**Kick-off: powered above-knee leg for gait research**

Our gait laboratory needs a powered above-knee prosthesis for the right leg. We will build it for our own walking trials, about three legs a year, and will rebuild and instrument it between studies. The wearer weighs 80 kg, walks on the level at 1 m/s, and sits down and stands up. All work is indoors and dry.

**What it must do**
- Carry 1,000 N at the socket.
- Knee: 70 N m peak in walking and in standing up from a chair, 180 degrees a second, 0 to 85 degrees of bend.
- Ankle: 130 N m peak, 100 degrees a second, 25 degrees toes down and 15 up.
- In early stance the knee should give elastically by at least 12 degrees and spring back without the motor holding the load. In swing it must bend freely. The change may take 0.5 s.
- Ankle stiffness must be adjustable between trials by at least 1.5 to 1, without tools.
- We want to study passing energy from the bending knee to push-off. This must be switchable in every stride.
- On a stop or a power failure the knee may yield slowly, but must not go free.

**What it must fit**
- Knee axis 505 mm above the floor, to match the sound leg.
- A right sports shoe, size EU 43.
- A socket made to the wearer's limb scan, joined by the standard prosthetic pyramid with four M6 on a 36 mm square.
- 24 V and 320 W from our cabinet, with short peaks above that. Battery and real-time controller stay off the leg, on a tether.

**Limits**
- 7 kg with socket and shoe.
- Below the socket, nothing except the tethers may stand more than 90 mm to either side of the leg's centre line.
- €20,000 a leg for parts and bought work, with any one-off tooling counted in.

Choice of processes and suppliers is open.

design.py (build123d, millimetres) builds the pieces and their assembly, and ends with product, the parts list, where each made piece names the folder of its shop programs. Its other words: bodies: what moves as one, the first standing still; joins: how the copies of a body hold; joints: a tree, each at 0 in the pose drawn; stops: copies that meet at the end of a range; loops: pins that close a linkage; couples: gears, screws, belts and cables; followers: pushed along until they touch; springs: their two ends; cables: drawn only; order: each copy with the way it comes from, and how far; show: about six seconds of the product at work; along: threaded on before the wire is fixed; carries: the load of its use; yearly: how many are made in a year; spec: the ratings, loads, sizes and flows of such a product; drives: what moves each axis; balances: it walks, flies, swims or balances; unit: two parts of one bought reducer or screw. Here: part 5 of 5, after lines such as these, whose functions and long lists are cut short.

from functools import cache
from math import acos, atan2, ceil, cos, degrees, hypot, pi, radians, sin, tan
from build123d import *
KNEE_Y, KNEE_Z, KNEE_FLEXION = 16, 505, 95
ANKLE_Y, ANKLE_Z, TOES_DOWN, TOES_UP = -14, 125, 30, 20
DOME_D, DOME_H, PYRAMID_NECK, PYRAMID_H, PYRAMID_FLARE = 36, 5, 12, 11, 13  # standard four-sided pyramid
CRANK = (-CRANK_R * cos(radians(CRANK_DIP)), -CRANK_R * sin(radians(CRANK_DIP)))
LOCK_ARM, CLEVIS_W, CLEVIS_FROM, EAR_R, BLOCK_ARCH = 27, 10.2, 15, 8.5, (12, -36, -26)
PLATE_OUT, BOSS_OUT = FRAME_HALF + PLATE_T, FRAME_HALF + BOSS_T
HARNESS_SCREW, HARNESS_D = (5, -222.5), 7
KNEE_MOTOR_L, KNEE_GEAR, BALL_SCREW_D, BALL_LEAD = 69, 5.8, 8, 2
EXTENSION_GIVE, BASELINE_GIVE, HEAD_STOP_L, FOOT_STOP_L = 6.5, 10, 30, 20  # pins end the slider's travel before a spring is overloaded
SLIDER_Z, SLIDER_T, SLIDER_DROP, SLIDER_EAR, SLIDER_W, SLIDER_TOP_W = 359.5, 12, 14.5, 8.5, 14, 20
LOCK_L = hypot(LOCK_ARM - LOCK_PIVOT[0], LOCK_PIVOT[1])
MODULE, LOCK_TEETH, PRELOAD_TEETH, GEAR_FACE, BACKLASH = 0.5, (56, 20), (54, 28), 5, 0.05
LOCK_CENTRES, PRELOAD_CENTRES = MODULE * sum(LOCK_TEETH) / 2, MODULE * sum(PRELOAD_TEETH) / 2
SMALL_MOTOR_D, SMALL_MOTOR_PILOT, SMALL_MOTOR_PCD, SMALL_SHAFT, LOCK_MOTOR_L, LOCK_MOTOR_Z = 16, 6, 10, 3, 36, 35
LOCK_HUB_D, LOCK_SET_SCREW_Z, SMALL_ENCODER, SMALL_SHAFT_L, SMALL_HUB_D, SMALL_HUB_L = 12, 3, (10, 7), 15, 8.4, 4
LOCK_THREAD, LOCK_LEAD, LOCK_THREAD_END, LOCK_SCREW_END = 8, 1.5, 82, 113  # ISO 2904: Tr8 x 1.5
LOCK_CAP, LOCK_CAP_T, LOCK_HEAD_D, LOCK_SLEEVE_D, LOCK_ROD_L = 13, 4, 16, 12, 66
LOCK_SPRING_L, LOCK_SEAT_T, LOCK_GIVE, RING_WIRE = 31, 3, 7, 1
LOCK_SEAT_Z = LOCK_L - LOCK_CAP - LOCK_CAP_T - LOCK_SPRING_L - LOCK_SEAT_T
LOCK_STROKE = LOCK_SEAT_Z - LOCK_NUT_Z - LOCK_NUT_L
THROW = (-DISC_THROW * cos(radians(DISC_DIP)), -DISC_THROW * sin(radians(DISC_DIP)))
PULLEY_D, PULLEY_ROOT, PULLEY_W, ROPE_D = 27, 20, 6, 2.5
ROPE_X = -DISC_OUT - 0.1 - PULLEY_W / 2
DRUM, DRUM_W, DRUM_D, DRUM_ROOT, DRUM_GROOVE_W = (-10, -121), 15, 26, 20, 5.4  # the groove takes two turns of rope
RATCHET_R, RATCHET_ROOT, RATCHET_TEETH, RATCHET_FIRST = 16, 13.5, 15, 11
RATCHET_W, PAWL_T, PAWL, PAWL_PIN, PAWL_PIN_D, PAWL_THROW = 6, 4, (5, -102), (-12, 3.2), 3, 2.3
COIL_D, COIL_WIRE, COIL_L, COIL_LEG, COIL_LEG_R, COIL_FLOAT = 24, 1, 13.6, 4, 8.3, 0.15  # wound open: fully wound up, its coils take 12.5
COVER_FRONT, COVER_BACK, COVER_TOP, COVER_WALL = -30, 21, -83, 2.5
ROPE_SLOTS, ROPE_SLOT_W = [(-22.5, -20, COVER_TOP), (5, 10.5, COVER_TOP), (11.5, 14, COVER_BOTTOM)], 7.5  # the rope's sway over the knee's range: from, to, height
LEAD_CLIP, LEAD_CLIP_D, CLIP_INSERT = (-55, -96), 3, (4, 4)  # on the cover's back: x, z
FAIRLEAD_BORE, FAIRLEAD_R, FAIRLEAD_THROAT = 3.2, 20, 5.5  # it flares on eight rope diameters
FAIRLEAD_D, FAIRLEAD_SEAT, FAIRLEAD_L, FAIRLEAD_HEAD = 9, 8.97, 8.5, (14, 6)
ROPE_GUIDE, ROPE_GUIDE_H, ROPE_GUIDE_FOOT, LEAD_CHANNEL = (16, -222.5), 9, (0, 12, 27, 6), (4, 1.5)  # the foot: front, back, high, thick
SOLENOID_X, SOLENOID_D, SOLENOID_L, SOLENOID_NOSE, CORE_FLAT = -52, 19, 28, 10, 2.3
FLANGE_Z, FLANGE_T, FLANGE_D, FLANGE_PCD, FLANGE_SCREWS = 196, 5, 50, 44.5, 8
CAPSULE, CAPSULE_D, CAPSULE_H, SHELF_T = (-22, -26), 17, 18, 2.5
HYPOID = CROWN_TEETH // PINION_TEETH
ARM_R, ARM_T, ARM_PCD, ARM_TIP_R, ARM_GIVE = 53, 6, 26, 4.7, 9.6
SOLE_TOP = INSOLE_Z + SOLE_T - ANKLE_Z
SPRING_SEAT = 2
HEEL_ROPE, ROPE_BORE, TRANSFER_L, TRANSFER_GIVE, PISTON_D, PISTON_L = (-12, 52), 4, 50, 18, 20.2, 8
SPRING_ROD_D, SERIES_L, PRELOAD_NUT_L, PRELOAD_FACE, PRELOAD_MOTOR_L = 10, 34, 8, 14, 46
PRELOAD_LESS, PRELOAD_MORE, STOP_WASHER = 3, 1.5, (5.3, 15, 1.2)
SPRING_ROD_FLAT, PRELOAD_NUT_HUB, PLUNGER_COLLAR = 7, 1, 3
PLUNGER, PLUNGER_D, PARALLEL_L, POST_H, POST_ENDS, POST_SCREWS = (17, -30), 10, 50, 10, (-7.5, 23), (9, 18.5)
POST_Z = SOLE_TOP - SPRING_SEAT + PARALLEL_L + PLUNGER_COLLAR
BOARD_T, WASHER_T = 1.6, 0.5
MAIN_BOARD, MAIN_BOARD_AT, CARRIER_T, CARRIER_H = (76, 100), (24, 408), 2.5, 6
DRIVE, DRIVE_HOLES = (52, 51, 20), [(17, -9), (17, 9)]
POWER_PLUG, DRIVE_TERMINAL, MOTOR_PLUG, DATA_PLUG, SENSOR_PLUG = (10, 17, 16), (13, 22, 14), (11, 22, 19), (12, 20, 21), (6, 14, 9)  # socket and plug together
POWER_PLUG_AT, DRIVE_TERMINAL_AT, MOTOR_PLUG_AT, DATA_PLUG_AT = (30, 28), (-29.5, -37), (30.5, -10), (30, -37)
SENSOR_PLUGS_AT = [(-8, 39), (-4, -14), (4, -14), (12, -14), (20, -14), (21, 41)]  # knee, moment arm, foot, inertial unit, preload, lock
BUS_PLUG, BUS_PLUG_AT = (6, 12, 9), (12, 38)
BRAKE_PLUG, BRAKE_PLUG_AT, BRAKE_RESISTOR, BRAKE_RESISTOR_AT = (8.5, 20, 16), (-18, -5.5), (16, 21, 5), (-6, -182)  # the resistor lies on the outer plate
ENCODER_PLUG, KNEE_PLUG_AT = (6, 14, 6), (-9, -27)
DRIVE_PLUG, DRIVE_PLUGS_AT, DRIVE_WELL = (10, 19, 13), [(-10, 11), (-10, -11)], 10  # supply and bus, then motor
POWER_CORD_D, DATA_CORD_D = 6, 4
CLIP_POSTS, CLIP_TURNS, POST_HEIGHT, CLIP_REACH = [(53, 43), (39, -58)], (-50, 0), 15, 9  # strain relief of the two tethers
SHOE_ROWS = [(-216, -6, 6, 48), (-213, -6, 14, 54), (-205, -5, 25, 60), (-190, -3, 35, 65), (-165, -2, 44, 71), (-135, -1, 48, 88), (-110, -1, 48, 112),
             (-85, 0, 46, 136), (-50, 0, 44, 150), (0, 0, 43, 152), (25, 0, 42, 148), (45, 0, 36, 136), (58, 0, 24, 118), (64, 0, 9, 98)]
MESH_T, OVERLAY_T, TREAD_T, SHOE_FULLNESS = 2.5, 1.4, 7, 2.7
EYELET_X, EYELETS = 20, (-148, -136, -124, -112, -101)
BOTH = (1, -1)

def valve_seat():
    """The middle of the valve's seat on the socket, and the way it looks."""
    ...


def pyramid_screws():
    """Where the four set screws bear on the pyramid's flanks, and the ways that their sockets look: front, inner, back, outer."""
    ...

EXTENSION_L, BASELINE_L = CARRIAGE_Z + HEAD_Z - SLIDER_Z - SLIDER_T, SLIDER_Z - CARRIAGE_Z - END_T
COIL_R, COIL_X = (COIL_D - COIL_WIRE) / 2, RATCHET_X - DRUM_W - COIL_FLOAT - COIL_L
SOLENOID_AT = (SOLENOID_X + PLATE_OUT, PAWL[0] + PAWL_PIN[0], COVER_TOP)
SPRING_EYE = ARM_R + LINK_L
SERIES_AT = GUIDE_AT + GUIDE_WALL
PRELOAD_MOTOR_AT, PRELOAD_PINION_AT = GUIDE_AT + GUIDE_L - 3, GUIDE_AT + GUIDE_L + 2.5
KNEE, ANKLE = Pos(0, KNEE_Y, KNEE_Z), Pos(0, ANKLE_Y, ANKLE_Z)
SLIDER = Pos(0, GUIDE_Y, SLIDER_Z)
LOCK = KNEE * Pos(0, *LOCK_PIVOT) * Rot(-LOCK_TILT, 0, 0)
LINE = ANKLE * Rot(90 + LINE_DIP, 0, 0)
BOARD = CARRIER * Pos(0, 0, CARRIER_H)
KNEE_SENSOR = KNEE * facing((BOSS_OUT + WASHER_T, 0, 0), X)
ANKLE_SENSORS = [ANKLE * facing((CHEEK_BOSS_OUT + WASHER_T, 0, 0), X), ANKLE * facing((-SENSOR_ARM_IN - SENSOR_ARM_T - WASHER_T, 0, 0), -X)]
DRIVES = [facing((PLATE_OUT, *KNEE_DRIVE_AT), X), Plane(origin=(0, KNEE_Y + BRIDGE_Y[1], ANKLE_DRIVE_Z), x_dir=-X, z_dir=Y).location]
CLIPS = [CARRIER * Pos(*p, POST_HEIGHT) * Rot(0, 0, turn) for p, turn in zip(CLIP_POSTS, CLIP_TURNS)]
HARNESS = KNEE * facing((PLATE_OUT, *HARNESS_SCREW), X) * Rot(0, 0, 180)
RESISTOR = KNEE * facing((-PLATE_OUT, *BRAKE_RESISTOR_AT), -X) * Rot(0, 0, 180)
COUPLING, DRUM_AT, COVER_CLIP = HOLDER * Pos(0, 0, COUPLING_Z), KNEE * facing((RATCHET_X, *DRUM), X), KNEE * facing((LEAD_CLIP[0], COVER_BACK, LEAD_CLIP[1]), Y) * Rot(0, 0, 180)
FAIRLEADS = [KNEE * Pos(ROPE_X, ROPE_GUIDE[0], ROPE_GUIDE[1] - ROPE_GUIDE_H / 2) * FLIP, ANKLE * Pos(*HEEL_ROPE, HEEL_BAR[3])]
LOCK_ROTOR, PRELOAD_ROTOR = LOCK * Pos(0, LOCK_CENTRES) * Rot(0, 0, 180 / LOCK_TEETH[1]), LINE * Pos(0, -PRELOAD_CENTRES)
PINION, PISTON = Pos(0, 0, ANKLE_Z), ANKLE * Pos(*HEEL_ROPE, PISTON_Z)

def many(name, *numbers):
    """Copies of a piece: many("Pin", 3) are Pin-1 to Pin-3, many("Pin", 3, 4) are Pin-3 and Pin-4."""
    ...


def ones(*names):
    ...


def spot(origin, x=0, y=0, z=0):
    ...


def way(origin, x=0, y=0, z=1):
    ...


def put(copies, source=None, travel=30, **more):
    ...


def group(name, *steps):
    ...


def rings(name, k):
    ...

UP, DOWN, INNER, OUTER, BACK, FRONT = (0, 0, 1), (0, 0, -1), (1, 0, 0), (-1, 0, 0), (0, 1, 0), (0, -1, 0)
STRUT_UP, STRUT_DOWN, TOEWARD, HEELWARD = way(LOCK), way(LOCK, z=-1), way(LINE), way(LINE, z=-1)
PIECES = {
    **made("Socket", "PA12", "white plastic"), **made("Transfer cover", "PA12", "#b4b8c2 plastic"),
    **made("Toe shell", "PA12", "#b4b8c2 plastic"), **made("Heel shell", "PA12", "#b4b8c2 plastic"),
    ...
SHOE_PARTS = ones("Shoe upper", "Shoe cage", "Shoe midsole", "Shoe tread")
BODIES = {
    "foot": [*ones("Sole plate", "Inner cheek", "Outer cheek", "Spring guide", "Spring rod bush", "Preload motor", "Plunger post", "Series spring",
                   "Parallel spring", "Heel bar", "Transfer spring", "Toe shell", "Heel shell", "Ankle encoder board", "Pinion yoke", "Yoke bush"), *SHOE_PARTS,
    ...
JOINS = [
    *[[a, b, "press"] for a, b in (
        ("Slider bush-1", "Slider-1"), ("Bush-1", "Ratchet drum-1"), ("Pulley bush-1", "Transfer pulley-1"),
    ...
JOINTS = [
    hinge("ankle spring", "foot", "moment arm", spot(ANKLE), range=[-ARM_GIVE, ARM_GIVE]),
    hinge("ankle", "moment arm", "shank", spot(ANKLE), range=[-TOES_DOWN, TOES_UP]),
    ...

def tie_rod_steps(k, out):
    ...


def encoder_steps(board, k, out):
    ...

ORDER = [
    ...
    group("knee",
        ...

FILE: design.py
          group("carriage", put(ones("Ball screw", "Ball nut")), put("Drive pin-1", INNER), group("carriage head", put("Carriage head-1"), put(many("Head stop pin", 2), DOWN)),
                put("@carriage head", UP, 60), put("Carriage tube-1", DOWN, 150),
                put("Guide rod-1", DOWN), put("Guide screw-1", UP), put("Extension spring-1", DOWN, 150), group("slider", put("Slider-1"), put("Slider bush-1", DOWN),
                      put("Trunnion-1", INNER), put("Trunnion-2", OUTER)),
                put("@slider", DOWN, 120),
                put("Baseline spring-1", DOWN, 110), group("carriage foot", put("Carriage foot-1"), put(many("Foot stop pin", 2), UP)),
                put("@carriage foot", DOWN, 60), put("Guide screw-2", DOWN), put(many("Gib", 2), INNER), put(many("Gib", 3, 4), OUTER)),
          put("@carriage", UP, 50), put("Thrust nut-1", DOWN),
          group("holder", put("Motor holder-1"), put("Stop pad-1", UP), put(many("Flexion pad", 2), BACK), put(many("Carriage pad", 2), DOWN),
                put("Frame dowel-2", INNER), put("Frame dowel-4", OUTER),
                group("knee motor", put(ones("Knee motor", "Knee motor shaft")), put("Coupling-1", DOWN), put("Coupling screw-1", OUTER)),
                put("@knee motor", UP, 100), put(many("Knee motor screw", 4), DOWN)),
          put("@holder", UP),
          *tie_rod_steps(2, OUTER),
          group("outer plate", put("Outer plate-1"), put(ones("Outer knee bush", "Drum post"), INNER), put("Trunnion-3", OUTER)), put("@outer plate", OUTER),
          group("rope guide", put("Rope guide-1"), put("Fairlead bush-1", DOWN)), put("@rope guide", OUTER),
          put([*many("Base screw", 5, 6), *many("Rope guide screw", 2), *many("Holder screw", 4, 6)], OUTER),
          group("knee block", put("Knee block-1"),
                group("lock rod", put("Lock rod-1"), put("Lock rod bush-1", INNER), put("Stance spring-1", STRUT_DOWN, 60), put("Spring seat-1", STRUT_DOWN),
                      put("Snap ring-1", in_place="opened")),
                put("@lock rod", BACK), put("Lock pin-1", INNER, 40)),
          put("@knee block", INNER, 60),
          group("knee axle", put("Knee axle-1"), put("Axle key-1", UP), put("Magnet cup-3", INNER), put("Magnet-1", INNER)),
          put("@knee axle", OUTER, 80), put(many("Axle set screw", 2), UP),
          put("Crank pin-1", INNER, 50), put("Crank clip-2", FRONT, 8), *tie_rod_steps(1, INNER), put("Crank clip-1", UP),
          group("lock",
                group("lock lid", put("Lock lid-1"), put(rings("Lock bearing", 2), STRUT_DOWN), put("Nut guide-1", STRUT_UP), put("Lock buffer-1", STRUT_UP),
                      put(ones("Lock motor", "Lock motor shaft"), STRUT_UP),
                      put(many("Lock motor screw", 2), STRUT_DOWN), put("Lock pinion-1", STRUT_DOWN), put("Pinion set screw-1", way(LOCK_ROTOR, -1, 0, 0)),
                      group("lock screw", put("Lock screw-1"), put("Lock nut-1", STRUT_UP, 80), put("Guide sleeve-1", STRUT_UP, 35)),
                      put("@lock screw", STRUT_UP, 70), put("Lock gear-1", STRUT_DOWN), put("Gear set screw-1", INNER)),
                put("Lock housing-1"), put(rings("Lock bearing", 1), STRUT_UP), put("Pivot bush-1", INNER), put("Pivot bush-2", OUTER),
                put("@lock lid", STRUT_UP), put(many("Lid screw", 4), STRUT_UP)),
          put("@lock", path=[[27 * v for v in STRUT_DOWN], [0, 70, 0]]), put("Lock pivot-1", INNER, 60), put("Pivot screw-2", OUTER),
          group("inner plate", put("Inner plate-1"), put("Inner knee bush-1", OUTER), put("Bridge-1", OUTER), put(many("Bridge screw", 2), INNER)),
          put("@inner plate", INNER, 60),
          put([*many("Base screw", 4), *many("Holder screw", 3), "Pivot screw-1"], INNER), put(many("Bridge screw", 3, 4), OUTER),
          group("pulley", put("Transfer pulley-1"), put("Pulley bush-1", OUTER)), put("@pulley", OUTER), put("End washer-1", OUTER), put("Pulley screw-1", OUTER),
          put("Brake resistor-1", OUTER), put("Resistor screw-1", OUTER),
          group("drum", put("Ratchet drum-1"), put("Bush-1", INNER), put("Tolerance ring-1", INNER), put("Ratchet wheel-1", INNER)),
          put("@drum", OUTER), put("End washer-2", OUTER), put("Drum screw-1", OUTER), put("Return spring-1", OUTER),
          group("pawl", put("Pawl-1"), put("Pawl pin-1", OUTER)), put("@pawl", OUTER), put("Trunnion clip-3", BACK),
          group("transfer cover", put("Transfer cover-1"), put(ones("Solenoid", "Solenoid core"), UP), put("Solenoid nut-1", path=[[0, 0, -17.5], [40, 0, 0]]),
                put("Cover insert-1", BACK), put("Lead clip-1", BACK), put("Lead clip screw-1", BACK)),
          put("@transfer cover", OUTER, 45), put(many("Cover screw", 3), OUTER, 45), put("Pyramid-1", UP), put(many("Pyramid screw", 4), UP)),
    put("@knee", UP, 45), put(many("Pinch screw", 2), INNER),
    put("Board carrier-1", INNER), put(many("Carrier screw", 3), INNER),
    group("main board", put("Main board-1"), put([*ones("Power plug", "Drive terminal", "Motor plug", "Data plug", "Bus plug", "Brake plug"), *many("Sensor plug", 6)], INNER)),
    put("@main board", INNER), put(ones("Power cord clip", "Data cord clip", "Harness clip"), INNER), put([*many("Board screw", 8), "Harness screw-1"], INNER),
    *encoder_steps("Knee encoder board-1", 1, INNER),
    put("Carriage guard-1", FRONT, 60), put(many("Guard screw", 2), INNER), put(many("Guard screw", 3, 4), OUTER),
    *[put(copies, out) for k, out in ((1, INNER), (2, BACK)) for copies in (f"Servo drive-{k}", many("Drive screw", 2 * k - 1, 2 * k), many("Drive plug", 2 * k - 1, 2 * k))],
    group("socket", put("Socket-1"), put("Brim band-1", DOWN, 150), put("Socket valve-1", valve_seat()[1]), put("Backing plate-1", UP, 320),
          put("Pyramid receiver-1", DOWN), put(many("Socket screw", 4), UP, 320), put("End pad-1", UP, 320),
          put("Alignment screw-1", pyramid_screws()[0][1])),
    put("@socket", path=[[0, *polar(9, 90 + PYRAMID_FLARE + 1)], [0, 0, 30]]), *[put(f"Alignment screw-{k + 1}", pyramid_screws()[k][1]) for k in (1, 2, 3)],
    put(SHOE_PARTS, in_place="tied"),
]


def cable(d, finish, *stations):
    """A cable through stations (body, point), or (body, point, direction) where it leaves a plug or runs in a clip."""
    points = [Vector(*s[1]) for s in stations]
    ahead = [(b - a).normalized() for a, b in zip(points, points[1:])]
    ways = [Vector(*s[2]) if len(s) > 2 else a + b for s, a, b in zip(stations, ahead[:1] + ahead, ahead + ahead[-1:])]
    return {"d": d, "finish": finish, "through": [[s[0], [round(v, 2) for v in p], [round(v, 3) for v in w.normalized()]] for s, p, w in zip(stations, points, ways)]}


def pair(colours, apart, *stations):
    """The two leads of a motor or coil, side by side."""
    middle, across = [], Vector(*apart)
    for body, point, ahead in cable(0, "", *stations)["through"]:
        across = (across - Vector(*ahead) * across.dot(Vector(*ahead))).normalized()
        middle.append((body, Vector(*point), across * 0.7, ahead))
    return [cable(1.2, colour + " rubber", *[(body, point + shift * k, ahead) for body, point, shift, ahead in middle]) for colour, k in zip(colours, BOTH)]


def shank(*points):
    return [("shank", p) for p in points]


def on_board(at, size, heading=OUTER, along=0):
    return "shank", spot(BOARD, at[0], at[1] + along, BOARD_T + size[2]), heading


def on_drive(k, plug, along=0):
    return "shank", spot(DRIVES[k], DRIVE_PLUGS_AT[plug][0], DRIVE_PLUGS_AT[plug][1] + along, DRIVE[2] - DRIVE_WELL + DRIVE_PLUG[2]), way(DRIVES[k], z=-1)


def in_clip(k, d, sense):
    return [("shank", spot(CLIPS[k], -CLIP_REACH, sense * s, d / 2 + 1), way(CLIPS[k], 0, sense, 0)) for s in (-4, 4)]


def in_harness(x, y):
    """A cable's place in the clip on the inner plate, from the clip's middle."""
    return [("shank", spot(HARNESS, -CLIP_REACH - y, s, HARNESS_D / 2 + 1 + x), UP) for s in (4, -4)]


def in_fairlead(k, body):
    """The rope's place in a fairlead's throat."""
    return body, spot(FAIRLEADS[k], z=-FAIRLEAD_THROAT), DOWN


def on_instep(x, y, lift):
    """A point over the shoe's throat."""
    (y0, x0, half, top0), (y1, _, _, top1) = next((a, b) for a, b in zip(SHOE_ROWS, SHOE_ROWS[1:]) if a[0] <= y <= b[0])
    crown = top0 + (top1 - top0) * (y - y0) / (y1 - y0)
    return "foot", (x0 + x, y - 0.7 * lift, 20 + (crown - 20) * (1 - (abs(x) / half) ** SHOE_FULLNESS) ** (1 / SHOE_FULLNESS) + 0.7 * lift)


ROPE_R, DRUM_ROPE_R = (PULLEY_ROOT + ROPE_D) / 2 + 0.1, (DRUM_ROOT + ROPE_D) / 2 + 0.1
ROPE_SPAN = [Vector(*spot(FAIRLEADS[k], hand * 1.5, -0.3, FAIRLEAD_HEAD[1] + 1)) for k, hand in enumerate(BOTH)]
ENCODER_TOP = BOARD_T + ENCODER_PLUG[2]
PRELOAD_TAIL, LOCK_TAIL = PRELOAD_MOTOR_AT - PRELOAD_MOTOR_L - SMALL_ENCODER[1], LOCK_MOTOR_Z + LOCK_MOTOR_L + SMALL_ENCODER[1]
BLACK, GREY, LACE = "black rubber", "#8a8c94 rubber", "#34343a fabric"

# Supply: 24 V, 13 A and 35 A peak, from the fused supply in the cabinet through the power tether and the XT60 plug. The hand-held latching stop
#   button drops the cabinet's contactor, which cuts this rail and with it every drive; the stance lock's screw locks itself, and stays where it was.
#   On the main board it goes by inner planes, with a surge clamp, to the drive terminal, and from there by a two-core cable to each servo drive.
# Stop loop: 24 V, 25 mA, from the cabinet through the stop button's second contact and the contactor's auxiliary one, by the data tether. It alone feeds the brake
#   relay's coil and the drives' enable line, so nothing that a motor generates can hold them up. Under 21 V on the rail the controller drops the relay too, and
#   waits for a new start.
# Safe stop: the dropped relay loads the knee motor's phases with 0.56 ohm, through three diodes and the brake plug: 8 A under 50 N m, at which the knee yields at
#   70 degrees a second, as on a damper, and 26 A for some milliseconds from full speed; the contact bears 16 A and makes 30. The drives are enabled only while the
#   relay's other contact is made, so never into a closed or welded brake.
# Braking energy: from 26.5 V a chopper on the main board puts the brake resistor across the rail, 4 A and 100 W, behind a 5 A fuse, by the brake plug.
# Small loads: 24 V behind a 3 A fuse on the main board. Logic and sensors: 3.3 V, 0.5 A, from a converter on that rail that bears 72 V.
# Knee motor, with Hall sensors and encoder: inner servo drive, 16 A peak, by the bundle over the knee.
# Ankle motor, with Hall sensors: rear servo drive, 20 A peak for a tenth of a second and 5 A over a stride, by the lead out of the shank tube.
# Lock motor, 1 A, and preload motor, 0.17 A: an H-bridge each, whose shunt limits the current and reports it. Transfer solenoid, 0.2 A: a low-side switch
#   with a diode. All three on the motor plug. The two motors' encoders: 3.3 V and two channels from a sensor plug each.
# Encoders of knee, moment arm and foot, and the inertial unit: 3.3 V and SPI from a sensor plug each.
# Both servo drives: CAN and the enable line from the bus plug: RS-485 and the stop loop, by the data tether.
#   A TVS array clamps the RS-485 pair at the data plug. Data plug and bus plug have five poles, so that they can't be swapped with the motor plug or a sensor plug.
CABLES = [
    # Power and data tethers
    cable(POWER_CORD_D, BLACK, ("shank", spot(BOARD, POWER_PLUG_AT[0] + 1, POWER_PLUG_AT[1] + POWER_PLUG[1] / 2, BOARD_T + 11), (0.05, 0.62, 0.78)), *in_clip(0, POWER_CORD_D, 1),
          *shank((74, 108, 482), (106, 142, 532), (123, 167, 595))),
    cable(DATA_CORD_D, BLACK, ("shank", spot(BOARD, DATA_PLUG_AT[0], DATA_PLUG_AT[1] - DATA_PLUG[1] / 2, POST_HEIGHT - CARRIER_H + DATA_CORD_D / 2 + 1), DOWN),
          *in_clip(1, DATA_CORD_D, -1),
          *shank((49, 62, 320), (65, 90, 301), (98, 130, 292), (136, 175, 306))),
    # Knee motor and ankle motor to their servo drives
    cable(4, BLACK, ("shank", (10, -27, 540.5), (0.9, 0.4, 0)),
          *shank((28, -17, 540), (41, 6, 525), (48, 32, 500), (57, 47, 463), (64, 58, 410), (64, 48, 350), (70, 20, 318), (69, -7, 309)), on_drive(0, 1)),
    cable(4, BLACK, ("shank", (0, 12, 302), BACK), ("shank", (-4, 40, 302), (-0.4, 1, 0)), *shank((-23, 68, 303), (-8, 86, 309), (10, 72, 319.5)), on_drive(1, 1)),
    # The servo drives' supply, then their bus
    cable(4, BLACK, on_board(DRIVE_TERMINAL_AT, DRIVE_TERMINAL, INNER, 5), *shank((66, -9, 368), (68, -14, 347)), on_drive(0, 0, 4)),
    cable(4, BLACK, ("shank", spot(BOARD, DRIVE_TERMINAL_AT[0] - DRIVE_TERMINAL[0] / 2, DRIVE_TERMINAL_AT[1] - 5, BOARD_T + 7), FRONT),
          *shank((40, -35, 352), (39, -37, 312), (38, -26, 280), (36, -3, 257), (46, 30, 252), (36, 66, 280), (22, 80, 326), (13, 70, 346)), on_drive(1, 0, 4)),
    cable(2.5, GREY, on_board(BUS_PLUG_AT, BUS_PLUG, INNER), *shank((54, 32, 438), (55, 12, 410), (58, -24, 372), (61, -26, 340)), on_drive(0, 0, -2)),
    cable(2.5, GREY, (*on_drive(0, 0, -6)[:2], INNER), *shank((60, -6, 329), (57, 27, 330), (44, 66, 334), (22, 70, 337)), on_drive(1, 0, -3)),
    # Encoders of knee, moment arm and foot, and the inertial unit
    cable(2.5, GREY, ("shank", spot(KNEE_SENSOR, *KNEE_PLUG_AT, ENCODER_TOP), INNER), *shank((51, 9, 471), (53, 14, 455)), on_board(SENSOR_PLUGS_AT[0], SENSOR_PLUG)),
    cable(2.5, BLACK, ("shank", spot(ANKLE_SENSORS[1], 0, -ENCODER_PLUG[1] / 2, ENCODER_TOP - 1.5), UP),
          *shank((-43, -8, 156), (-36, 3, 184), (-20, 16, 208), (4, 26, 216), (27, 26, 240)),
          *in_harness(-1.2, -1.8), *shank((36, 25, 340), (54, 23, 364), (57, 21, 386)),
          on_board(SENSOR_PLUGS_AT[1], SENSOR_PLUG)),
    cable(2.5, BLACK, ("foot", spot(ANKLE_SENSORS[0], ENCODER_PLUG[0] / 2, 0, ENCODER_TOP - 2), BACK), ("foot", (42, 8, 127)), ("foot", (42, 21, 143)),
          *shank((29, 28, 186), (33, 29, 238)),
          *in_harness(1.3, -1.4), *shank((40, 29, 340), (50, 28, 368), (53, 28, 386)),
          on_board(SENSOR_PLUGS_AT[2], SENSOR_PLUG)),
    cable(2.5, BLACK, ("shank", (*CAPSULE, FLANGE_Z + FLANGE_T + SHELF_T + CAPSULE_H), UP), *shank((-24, -16, 231), (-22, 12, 234), (4, 29, 236), (26, 31, 254)),
          *in_harness(-1.6, 0.9), *shank((36, 33, 340), (50, 35, 368), (53, 36, 386)),
          on_board(SENSOR_PLUGS_AT[3], SENSOR_PLUG)),
    # Preload motor, lock motor and solenoid; the preload motor's leads and its encoder's have a bow behind the ankle, which the toes take up as they rise
    *pair(("red", "black"), INNER, ("foot", spot(LINE, -2, -PRELOAD_CENTRES, PRELOAD_TAIL), HEELWARD), ("foot", (0, -30, 86)),
          ("foot", (3, 6, 92)), ("foot", (8, 32, 101)), ("foot", (11, 48, 113)), ("foot", (11, 49, 136)),
          *shank((6, 70, 212), (32, 35, 238)), *in_harness(1.4, 2), *shank((42, 38, 340), (58, 41, 372), (63, 49, 387)), on_board(MOTOR_PLUG_AT, MOTOR_PLUG, OUTER, -6)),
    *pair(("red", "black"), INNER, ("lock case", spot(LOCK, -2, LOCK_CENTRES + 2, LOCK_TAIL), STRUT_UP), ("lock case", (2, 57, 436)),
          *shank((24, 70, 424), (48, 72, 404), (61, 64, 398)), on_board(MOTOR_PLUG_AT, MOTOR_PLUG)),
    *pair(("#6a2030", "white"), INNER, ("shank", spot(KNEE, SOLENOID_X, SOLENOID_AT[1], COVER_TOP + SOLENOID_L), UP),
          *shank((-63, 2, 472), (-77, -4, 499), (-73, -4, 519), (-62, 6, 509), (-58, 24, 474), (-50, 38, 438)),
          *[("shank", spot(COVER_CLIP, -CLIP_REACH, s, LEAD_CLIP_D / 2 + 1), DOWN) for s in (4, -4)],
          *shank((-42, 50, 394), (-26, 70, 398), (0, 80, 410), (26, 80, 413), (50, 76, 408), (62, 65, 405)), on_board(MOTOR_PLUG_AT, MOTOR_PLUG, OUTER, 6)),
    # The encoders of the preload motor and the lock motor
    cable(2, GREY, ("foot", spot(LINE, 2.5, -PRELOAD_CENTRES, PRELOAD_TAIL), HEELWARD), ("foot", (4.5, -30, 86)), ("foot", (7, 6, 92)), ("foot", (12, 32, 101)),
          ("foot", (15, 48, 113)), ("foot", (15, 49, 136)), *shank((10, 73, 212), (37, 39, 238), (38, 40, 283), (45, 42, 340), (51, 43, 368), (53, 44, 386)),
          on_board(SENSOR_PLUGS_AT[4], SENSOR_PLUG)),
    cable(2, GREY, ("lock case", spot(LOCK, 2.5, LOCK_CENTRES + 2, LOCK_TAIL), STRUT_UP), ("lock case", (7, 58, 441)), *shank((22, 72, 436), (44, 72, 430), (60, 62, 434), (60, 49, 446)),
          on_board(SENSOR_PLUGS_AT[5], SENSOR_PLUG)),
    # The three cores from the knee motor's phases to the relay's diodes; the brake resistor's pair, which passes the rope under the foot of its guide
    cable(4, BLACK, on_board((BRAKE_PLUG_AT[0] - 4, BRAKE_PLUG_AT[1]), BRAKE_PLUG, INNER), *shank((63, -6, 394), (70, -23, 362), (69, -25, 322)), on_drive(0, 1, 5)),

    *pair(("white", "white"), BACK, ("shank", spot(RESISTOR, 0, 1.5 - BRAKE_RESISTOR[1], 2.4), DOWN),
          ("shank", spot(KNEE, -PLATE_OUT - 1, BRAKE_RESISTOR_AT[0] - 2, ROPE_GUIDE[1] + 8), DOWN),
          ("shank", spot(KNEE, -PLATE_OUT - 1, BRAKE_RESISTOR_AT[0], ROPE_GUIDE[1] + 2), (0, 1, -1)),
          *[("shank", spot(KNEE, -PLATE_OUT - LEAD_CHANNEL[1] / 2, y, ROPE_GUIDE[1]), BACK) for y in ROPE_GUIDE_FOOT[:2]],
          *shank((-28, 42, 287), (-30, 53, 310), (-30, 57, 342), (-10, 66, 362), (30, 78, 366), (62, 52, 380), (66, 22, 398)),
          on_board((BRAKE_PLUG_AT[0] + 6, BRAKE_PLUG_AT[1]), BRAKE_PLUG)),
    # The transfer rope, braided HMPE that breaks at 6 kN, or 2.5 at its knot: from the ratchet drum over the knee's crank pulley, through a fairlead on the shank
    # and one on the heel, to the piston, under which it is knotted. It touches nothing else. The transfer spring takes 1 kN; if the knee bends on with the heel down,
    # the drum slips in the locked ratchet wheel at 1 to 1.25 kN, and its spring winds the rope in again afterwards.
    cable(ROPE_D, "#8a8c94 fabric", ("shank", spot(KNEE, ROPE_X, DRUM[0] - DRUM_ROPE_R, DRUM[1]), UP),
          *[("pulley", spot(KNEE, ROPE_X, THROW[0] + polar(ROPE_R, a)[0], THROW[1] + polar(ROPE_R, a)[1]), (0, *polar(1, a - 90))) for a in (180, 135, 90, 45, 4)],
          ("shank", spot(KNEE, ROPE_X, sum(ROPE_SLOTS[2][:2]) / 2, ROPE_SLOTS[2][2])), in_fairlead(0, "shank"), ("shank", ROPE_SPAN[0]),
          ("shank", ROPE_SPAN[0] + (ROPE_SPAN[1] - ROPE_SPAN[0]) * 0.65), ("foot", ROPE_SPAN[1]), in_fairlead(1, "foot"), ("rope piston", spot(PISTON, z=-3), DOWN)),
    # The shoe's laces
    *[cable(3, LACE, on_instep(hand * EYELET_X, y0, 4), on_instep(0, (y0 + y1) / 2, 6 + 1.5 * hand), on_instep(-hand * EYELET_X, y1, 4))
      for y0, y1 in zip(EYELETS, EYELETS[1:]) for hand in BOTH],
    *[cable(3, LACE, *[on_instep(hand * x, EYELETS[-1] + y, lift)
                       for x, y, lift in ((EYELET_X, 0, 4), (2, -2, 11 + 1.5 * hand), (-16, -3, 14), (-32, -10, 14), (-40, -22, 10))]) for hand in BOTH],
]

product = {
    "name": "Powered above-knee prosthesis",
    "yearly": 3,
    "pieces": PIECES,
    "bodies": BODIES,
    "joins": JOINS,
    "joints": JOINTS,
    "loops": [
        {"between": ["link", "spring rod"], "at": spot(LINE, z=SPRING_EYE), "axis": INNER},
        {"between": ["tie rods", "thigh"], "at": spot(KNEE, 0, *CRANK), "axis": INNER},
        {"between": ["lock rod", "thigh"], "at": spot(KNEE, 0, LOCK_ARM), "axis": INNER},
        {"between": ["solenoid core", "pawl"], "type": "slot", "along": BACK, "at": spot(KNEE, SOLENOID_X, SOLENOID_AT[1], PAWL[1] + PAWL_PIN[1]), "axis": INNER},
    ],
    "couples": [
        {"follows": "ankle rotor", "drive": "ankle", "ratio": -HYPOID, "between": ["Hypoid pinion-1", "Hypoid crown-1"], "unit": True},
        {"follows": "knee rotor", "drive": "carriage", "ratio": -360 / BALL_LEAD, "between": ["Ball screw-1", "Ball nut-1"], "unit": True},
        {"follows": "lock screw", "drive": "stance lock", "ratio": -360 / LOCK_LEAD, "between": ["Lock screw-1", "Lock nut-1"]},
        {"follows": "lock rotor", "drive": "lock screw", "ratio": -LOCK_TEETH[0] / LOCK_TEETH[1], "between": ["Lock pinion-1", "Lock gear-1"]},
        {"follows": "preload rotor", "drive": "preload", "ratio": -PRELOAD_TEETH[0] / PRELOAD_TEETH[1], "between": ["Preload pinion-1", "Preload nut-1"]},
    ],
    "followers": [
        {"joint": "plunger", "between": ["Plunger-1", "Ankle fork-1"], "toward": -1},
        {"joint": "stance spring", "between": ["Spring seat-1", "Lock nut-1"], "toward": -1},
    ],
    "stops": [
        {"joint": "knee", "at": 0, "between": ["Knee block-1", "Stop pad-1"]},
        {"joint": "knee", "at": KNEE_FLEXION, "between": ["Knee block-1", "Flexion pad-1"]},
        {"joint": "knee spring", "at": EXTENSION_GIVE, "between": ["Slider-1", "Head stop pin-1"]},
        {"joint": "knee spring", "at": -BASELINE_GIVE, "between": ["Slider-1", "Foot stop pin-1"]},
        {"joint": "preload", "at": -360 * PRELOAD_LESS, "between": ["Preload nut-1", "Stop washer-1"]},
        {"joint": "stance lock", "at": 0, "between": ["Lock nut-1", "Lock buffer-1"]},
        {"joint": "transfer spring", "at": 0, "between": ["Rope piston-1", "Heel shell-1"]},
        {"joint": "transfer spring", "at": TRANSFER_GIVE, "between": ["Rope piston-1", "Heel bar-1"]},
        *[{"joint": "ankle spring", "at": hand * ARM_GIVE, "between": ["Track roller outer-1", "Roller track-1"]} for hand in BOTH],
        # The ankle's stops and its plunger answer to the sum of "ankle" and "ankle spring"
        {"joint": "ankle", "at": TOES_UP, "between": ["Ankle fork-1", "Inner cheek-1"]},
        {"joint": "ankle", "at": -TOES_DOWN, "between": ["Ankle fork-1", "Inner cheek-1"]},
    ],
    "springs": [
        {"copy": "Extension spring-1", "from": ["slider", spot(SLIDER, z=SLIDER_T)], "to": ["carriage", spot(SLIDER, z=SLIDER_T + EXTENSION_L)]},
        {"copy": "Baseline spring-1", "from": ["carriage", spot(SLIDER, z=-BASELINE_L)], "to": ["slider", spot(SLIDER)]},
        {"copy": "Stance spring-1", "from": ["spring seat", spot(LOCK, z=LOCK_SEAT_Z + LOCK_SEAT_T)], "to": ["lock rod", spot(LOCK, z=LOCK_L - LOCK_CAP - LOCK_CAP_T)]},
        {"copy": "Series spring-1", "from": ["foot", spot(LINE, z=SERIES_AT)], "to": ["preload nut", spot(LINE, z=SERIES_AT + SERIES_L)]},
        {"copy": "Parallel spring-1", "from": ["foot", spot(ANKLE, *PLUNGER, SOLE_TOP - SPRING_SEAT)], "to": ["plunger", spot(ANKLE, *PLUNGER, POST_Z - PLUNGER_COLLAR)]},
        {"copy": "Transfer spring-1", "from": ["rope piston", spot(PISTON)], "to": ["foot", spot(PISTON, z=TRANSFER_L)]},
        {"copy": "Return spring-1", "from": ["shank", spot(KNEE, COIL_X - COIL_LEG + 1, DRUM[0], DRUM[1] + COIL_R)],
         "to": ["drum", spot(KNEE, COIL_X + COIL_L + COIL_LEG - 1, DRUM[0], DRUM[1] - COIL_LEG_R)]},
    ],
    "drives": [
        # The knee's lever is 26 in the middle of its range, where these figures hold; it gives 55 N m at 80 degrees and 48 at 90. Its series spring gives way up to 40 N m
        {"joint": "knee", "by": ones("Knee motor", "Knee motor shaft"), "rated": 23, "peak": 70, "speed": 200},
        {"joint": "ankle", "by": ones("Ankle motor", "Ankle motor shaft"), "rated": 45, "peak": 130, "speed": 115},
        # Each small motor is homed once, slowly, against its stop, which the shunt's current shows; its encoder counts from there
        {"joint": "stance lock", "by": ones("Lock motor", "Lock motor shaft"), "rated": 25, "peak": 80, "speed": 84},
        {"joint": "preload", "by": ones("Preload motor", "Preload motor shaft"), "rated": 0.9, "peak": 1.2, "speed": 80},
        {"joint": "transfer lock", "by": ones("Solenoid", "Solenoid core"), "rated": 4, "peak": 10, "speed": 100},
    ],
    "balances": True,
    "cables": CABLES,
    "order": ORDER,
    "show": [{"move": {"knee spring": 0, **move}, "seconds": seconds} for seconds, move in (
        (0.8, {"ankle": -16, "stance lock": LOCK_STROKE, "drum": -72}),
        (0.7, {"ankle": -2, "knee": 14, "pulley": 14, "knee spring": 3, "drum": 21}),
        (0.9, {"ankle": 11, "knee": 0, "pulley": 0, "ankle spring": 6, "preload": 360, "drum": 3 * 360 / RATCHET_TEETH}),
        (0.5, {"stance lock": 0, "transfer lock": PAWL_THROW}),
        (0.5, {"ankle": 8, "ankle spring": 4, "knee": 40, "pulley": 40, "transfer spring": 14}),
        (0.3, {"ankle": -8, "ankle spring": 0, "transfer spring": 0}),
        (0.2, {"transfer lock": 0}),
        (1.1, {"ankle": 16, "knee": 90, "pulley": 90, "drum": 248}),
        (1.4, {"ankle": 0, "knee": 0, "pulley": 0, "preload": 0, "drum": 0}),
    )],
    "carries": [{"on": ["Socket-1"], "newtons": 1000}],
    "spec": {"grams": 6090, "volts": 24, "watts": 320,
             "loads": [{"joint": "knee", "newton_metres": 70}, {"joint": "ankle", "newton_metres": 130}]},
}
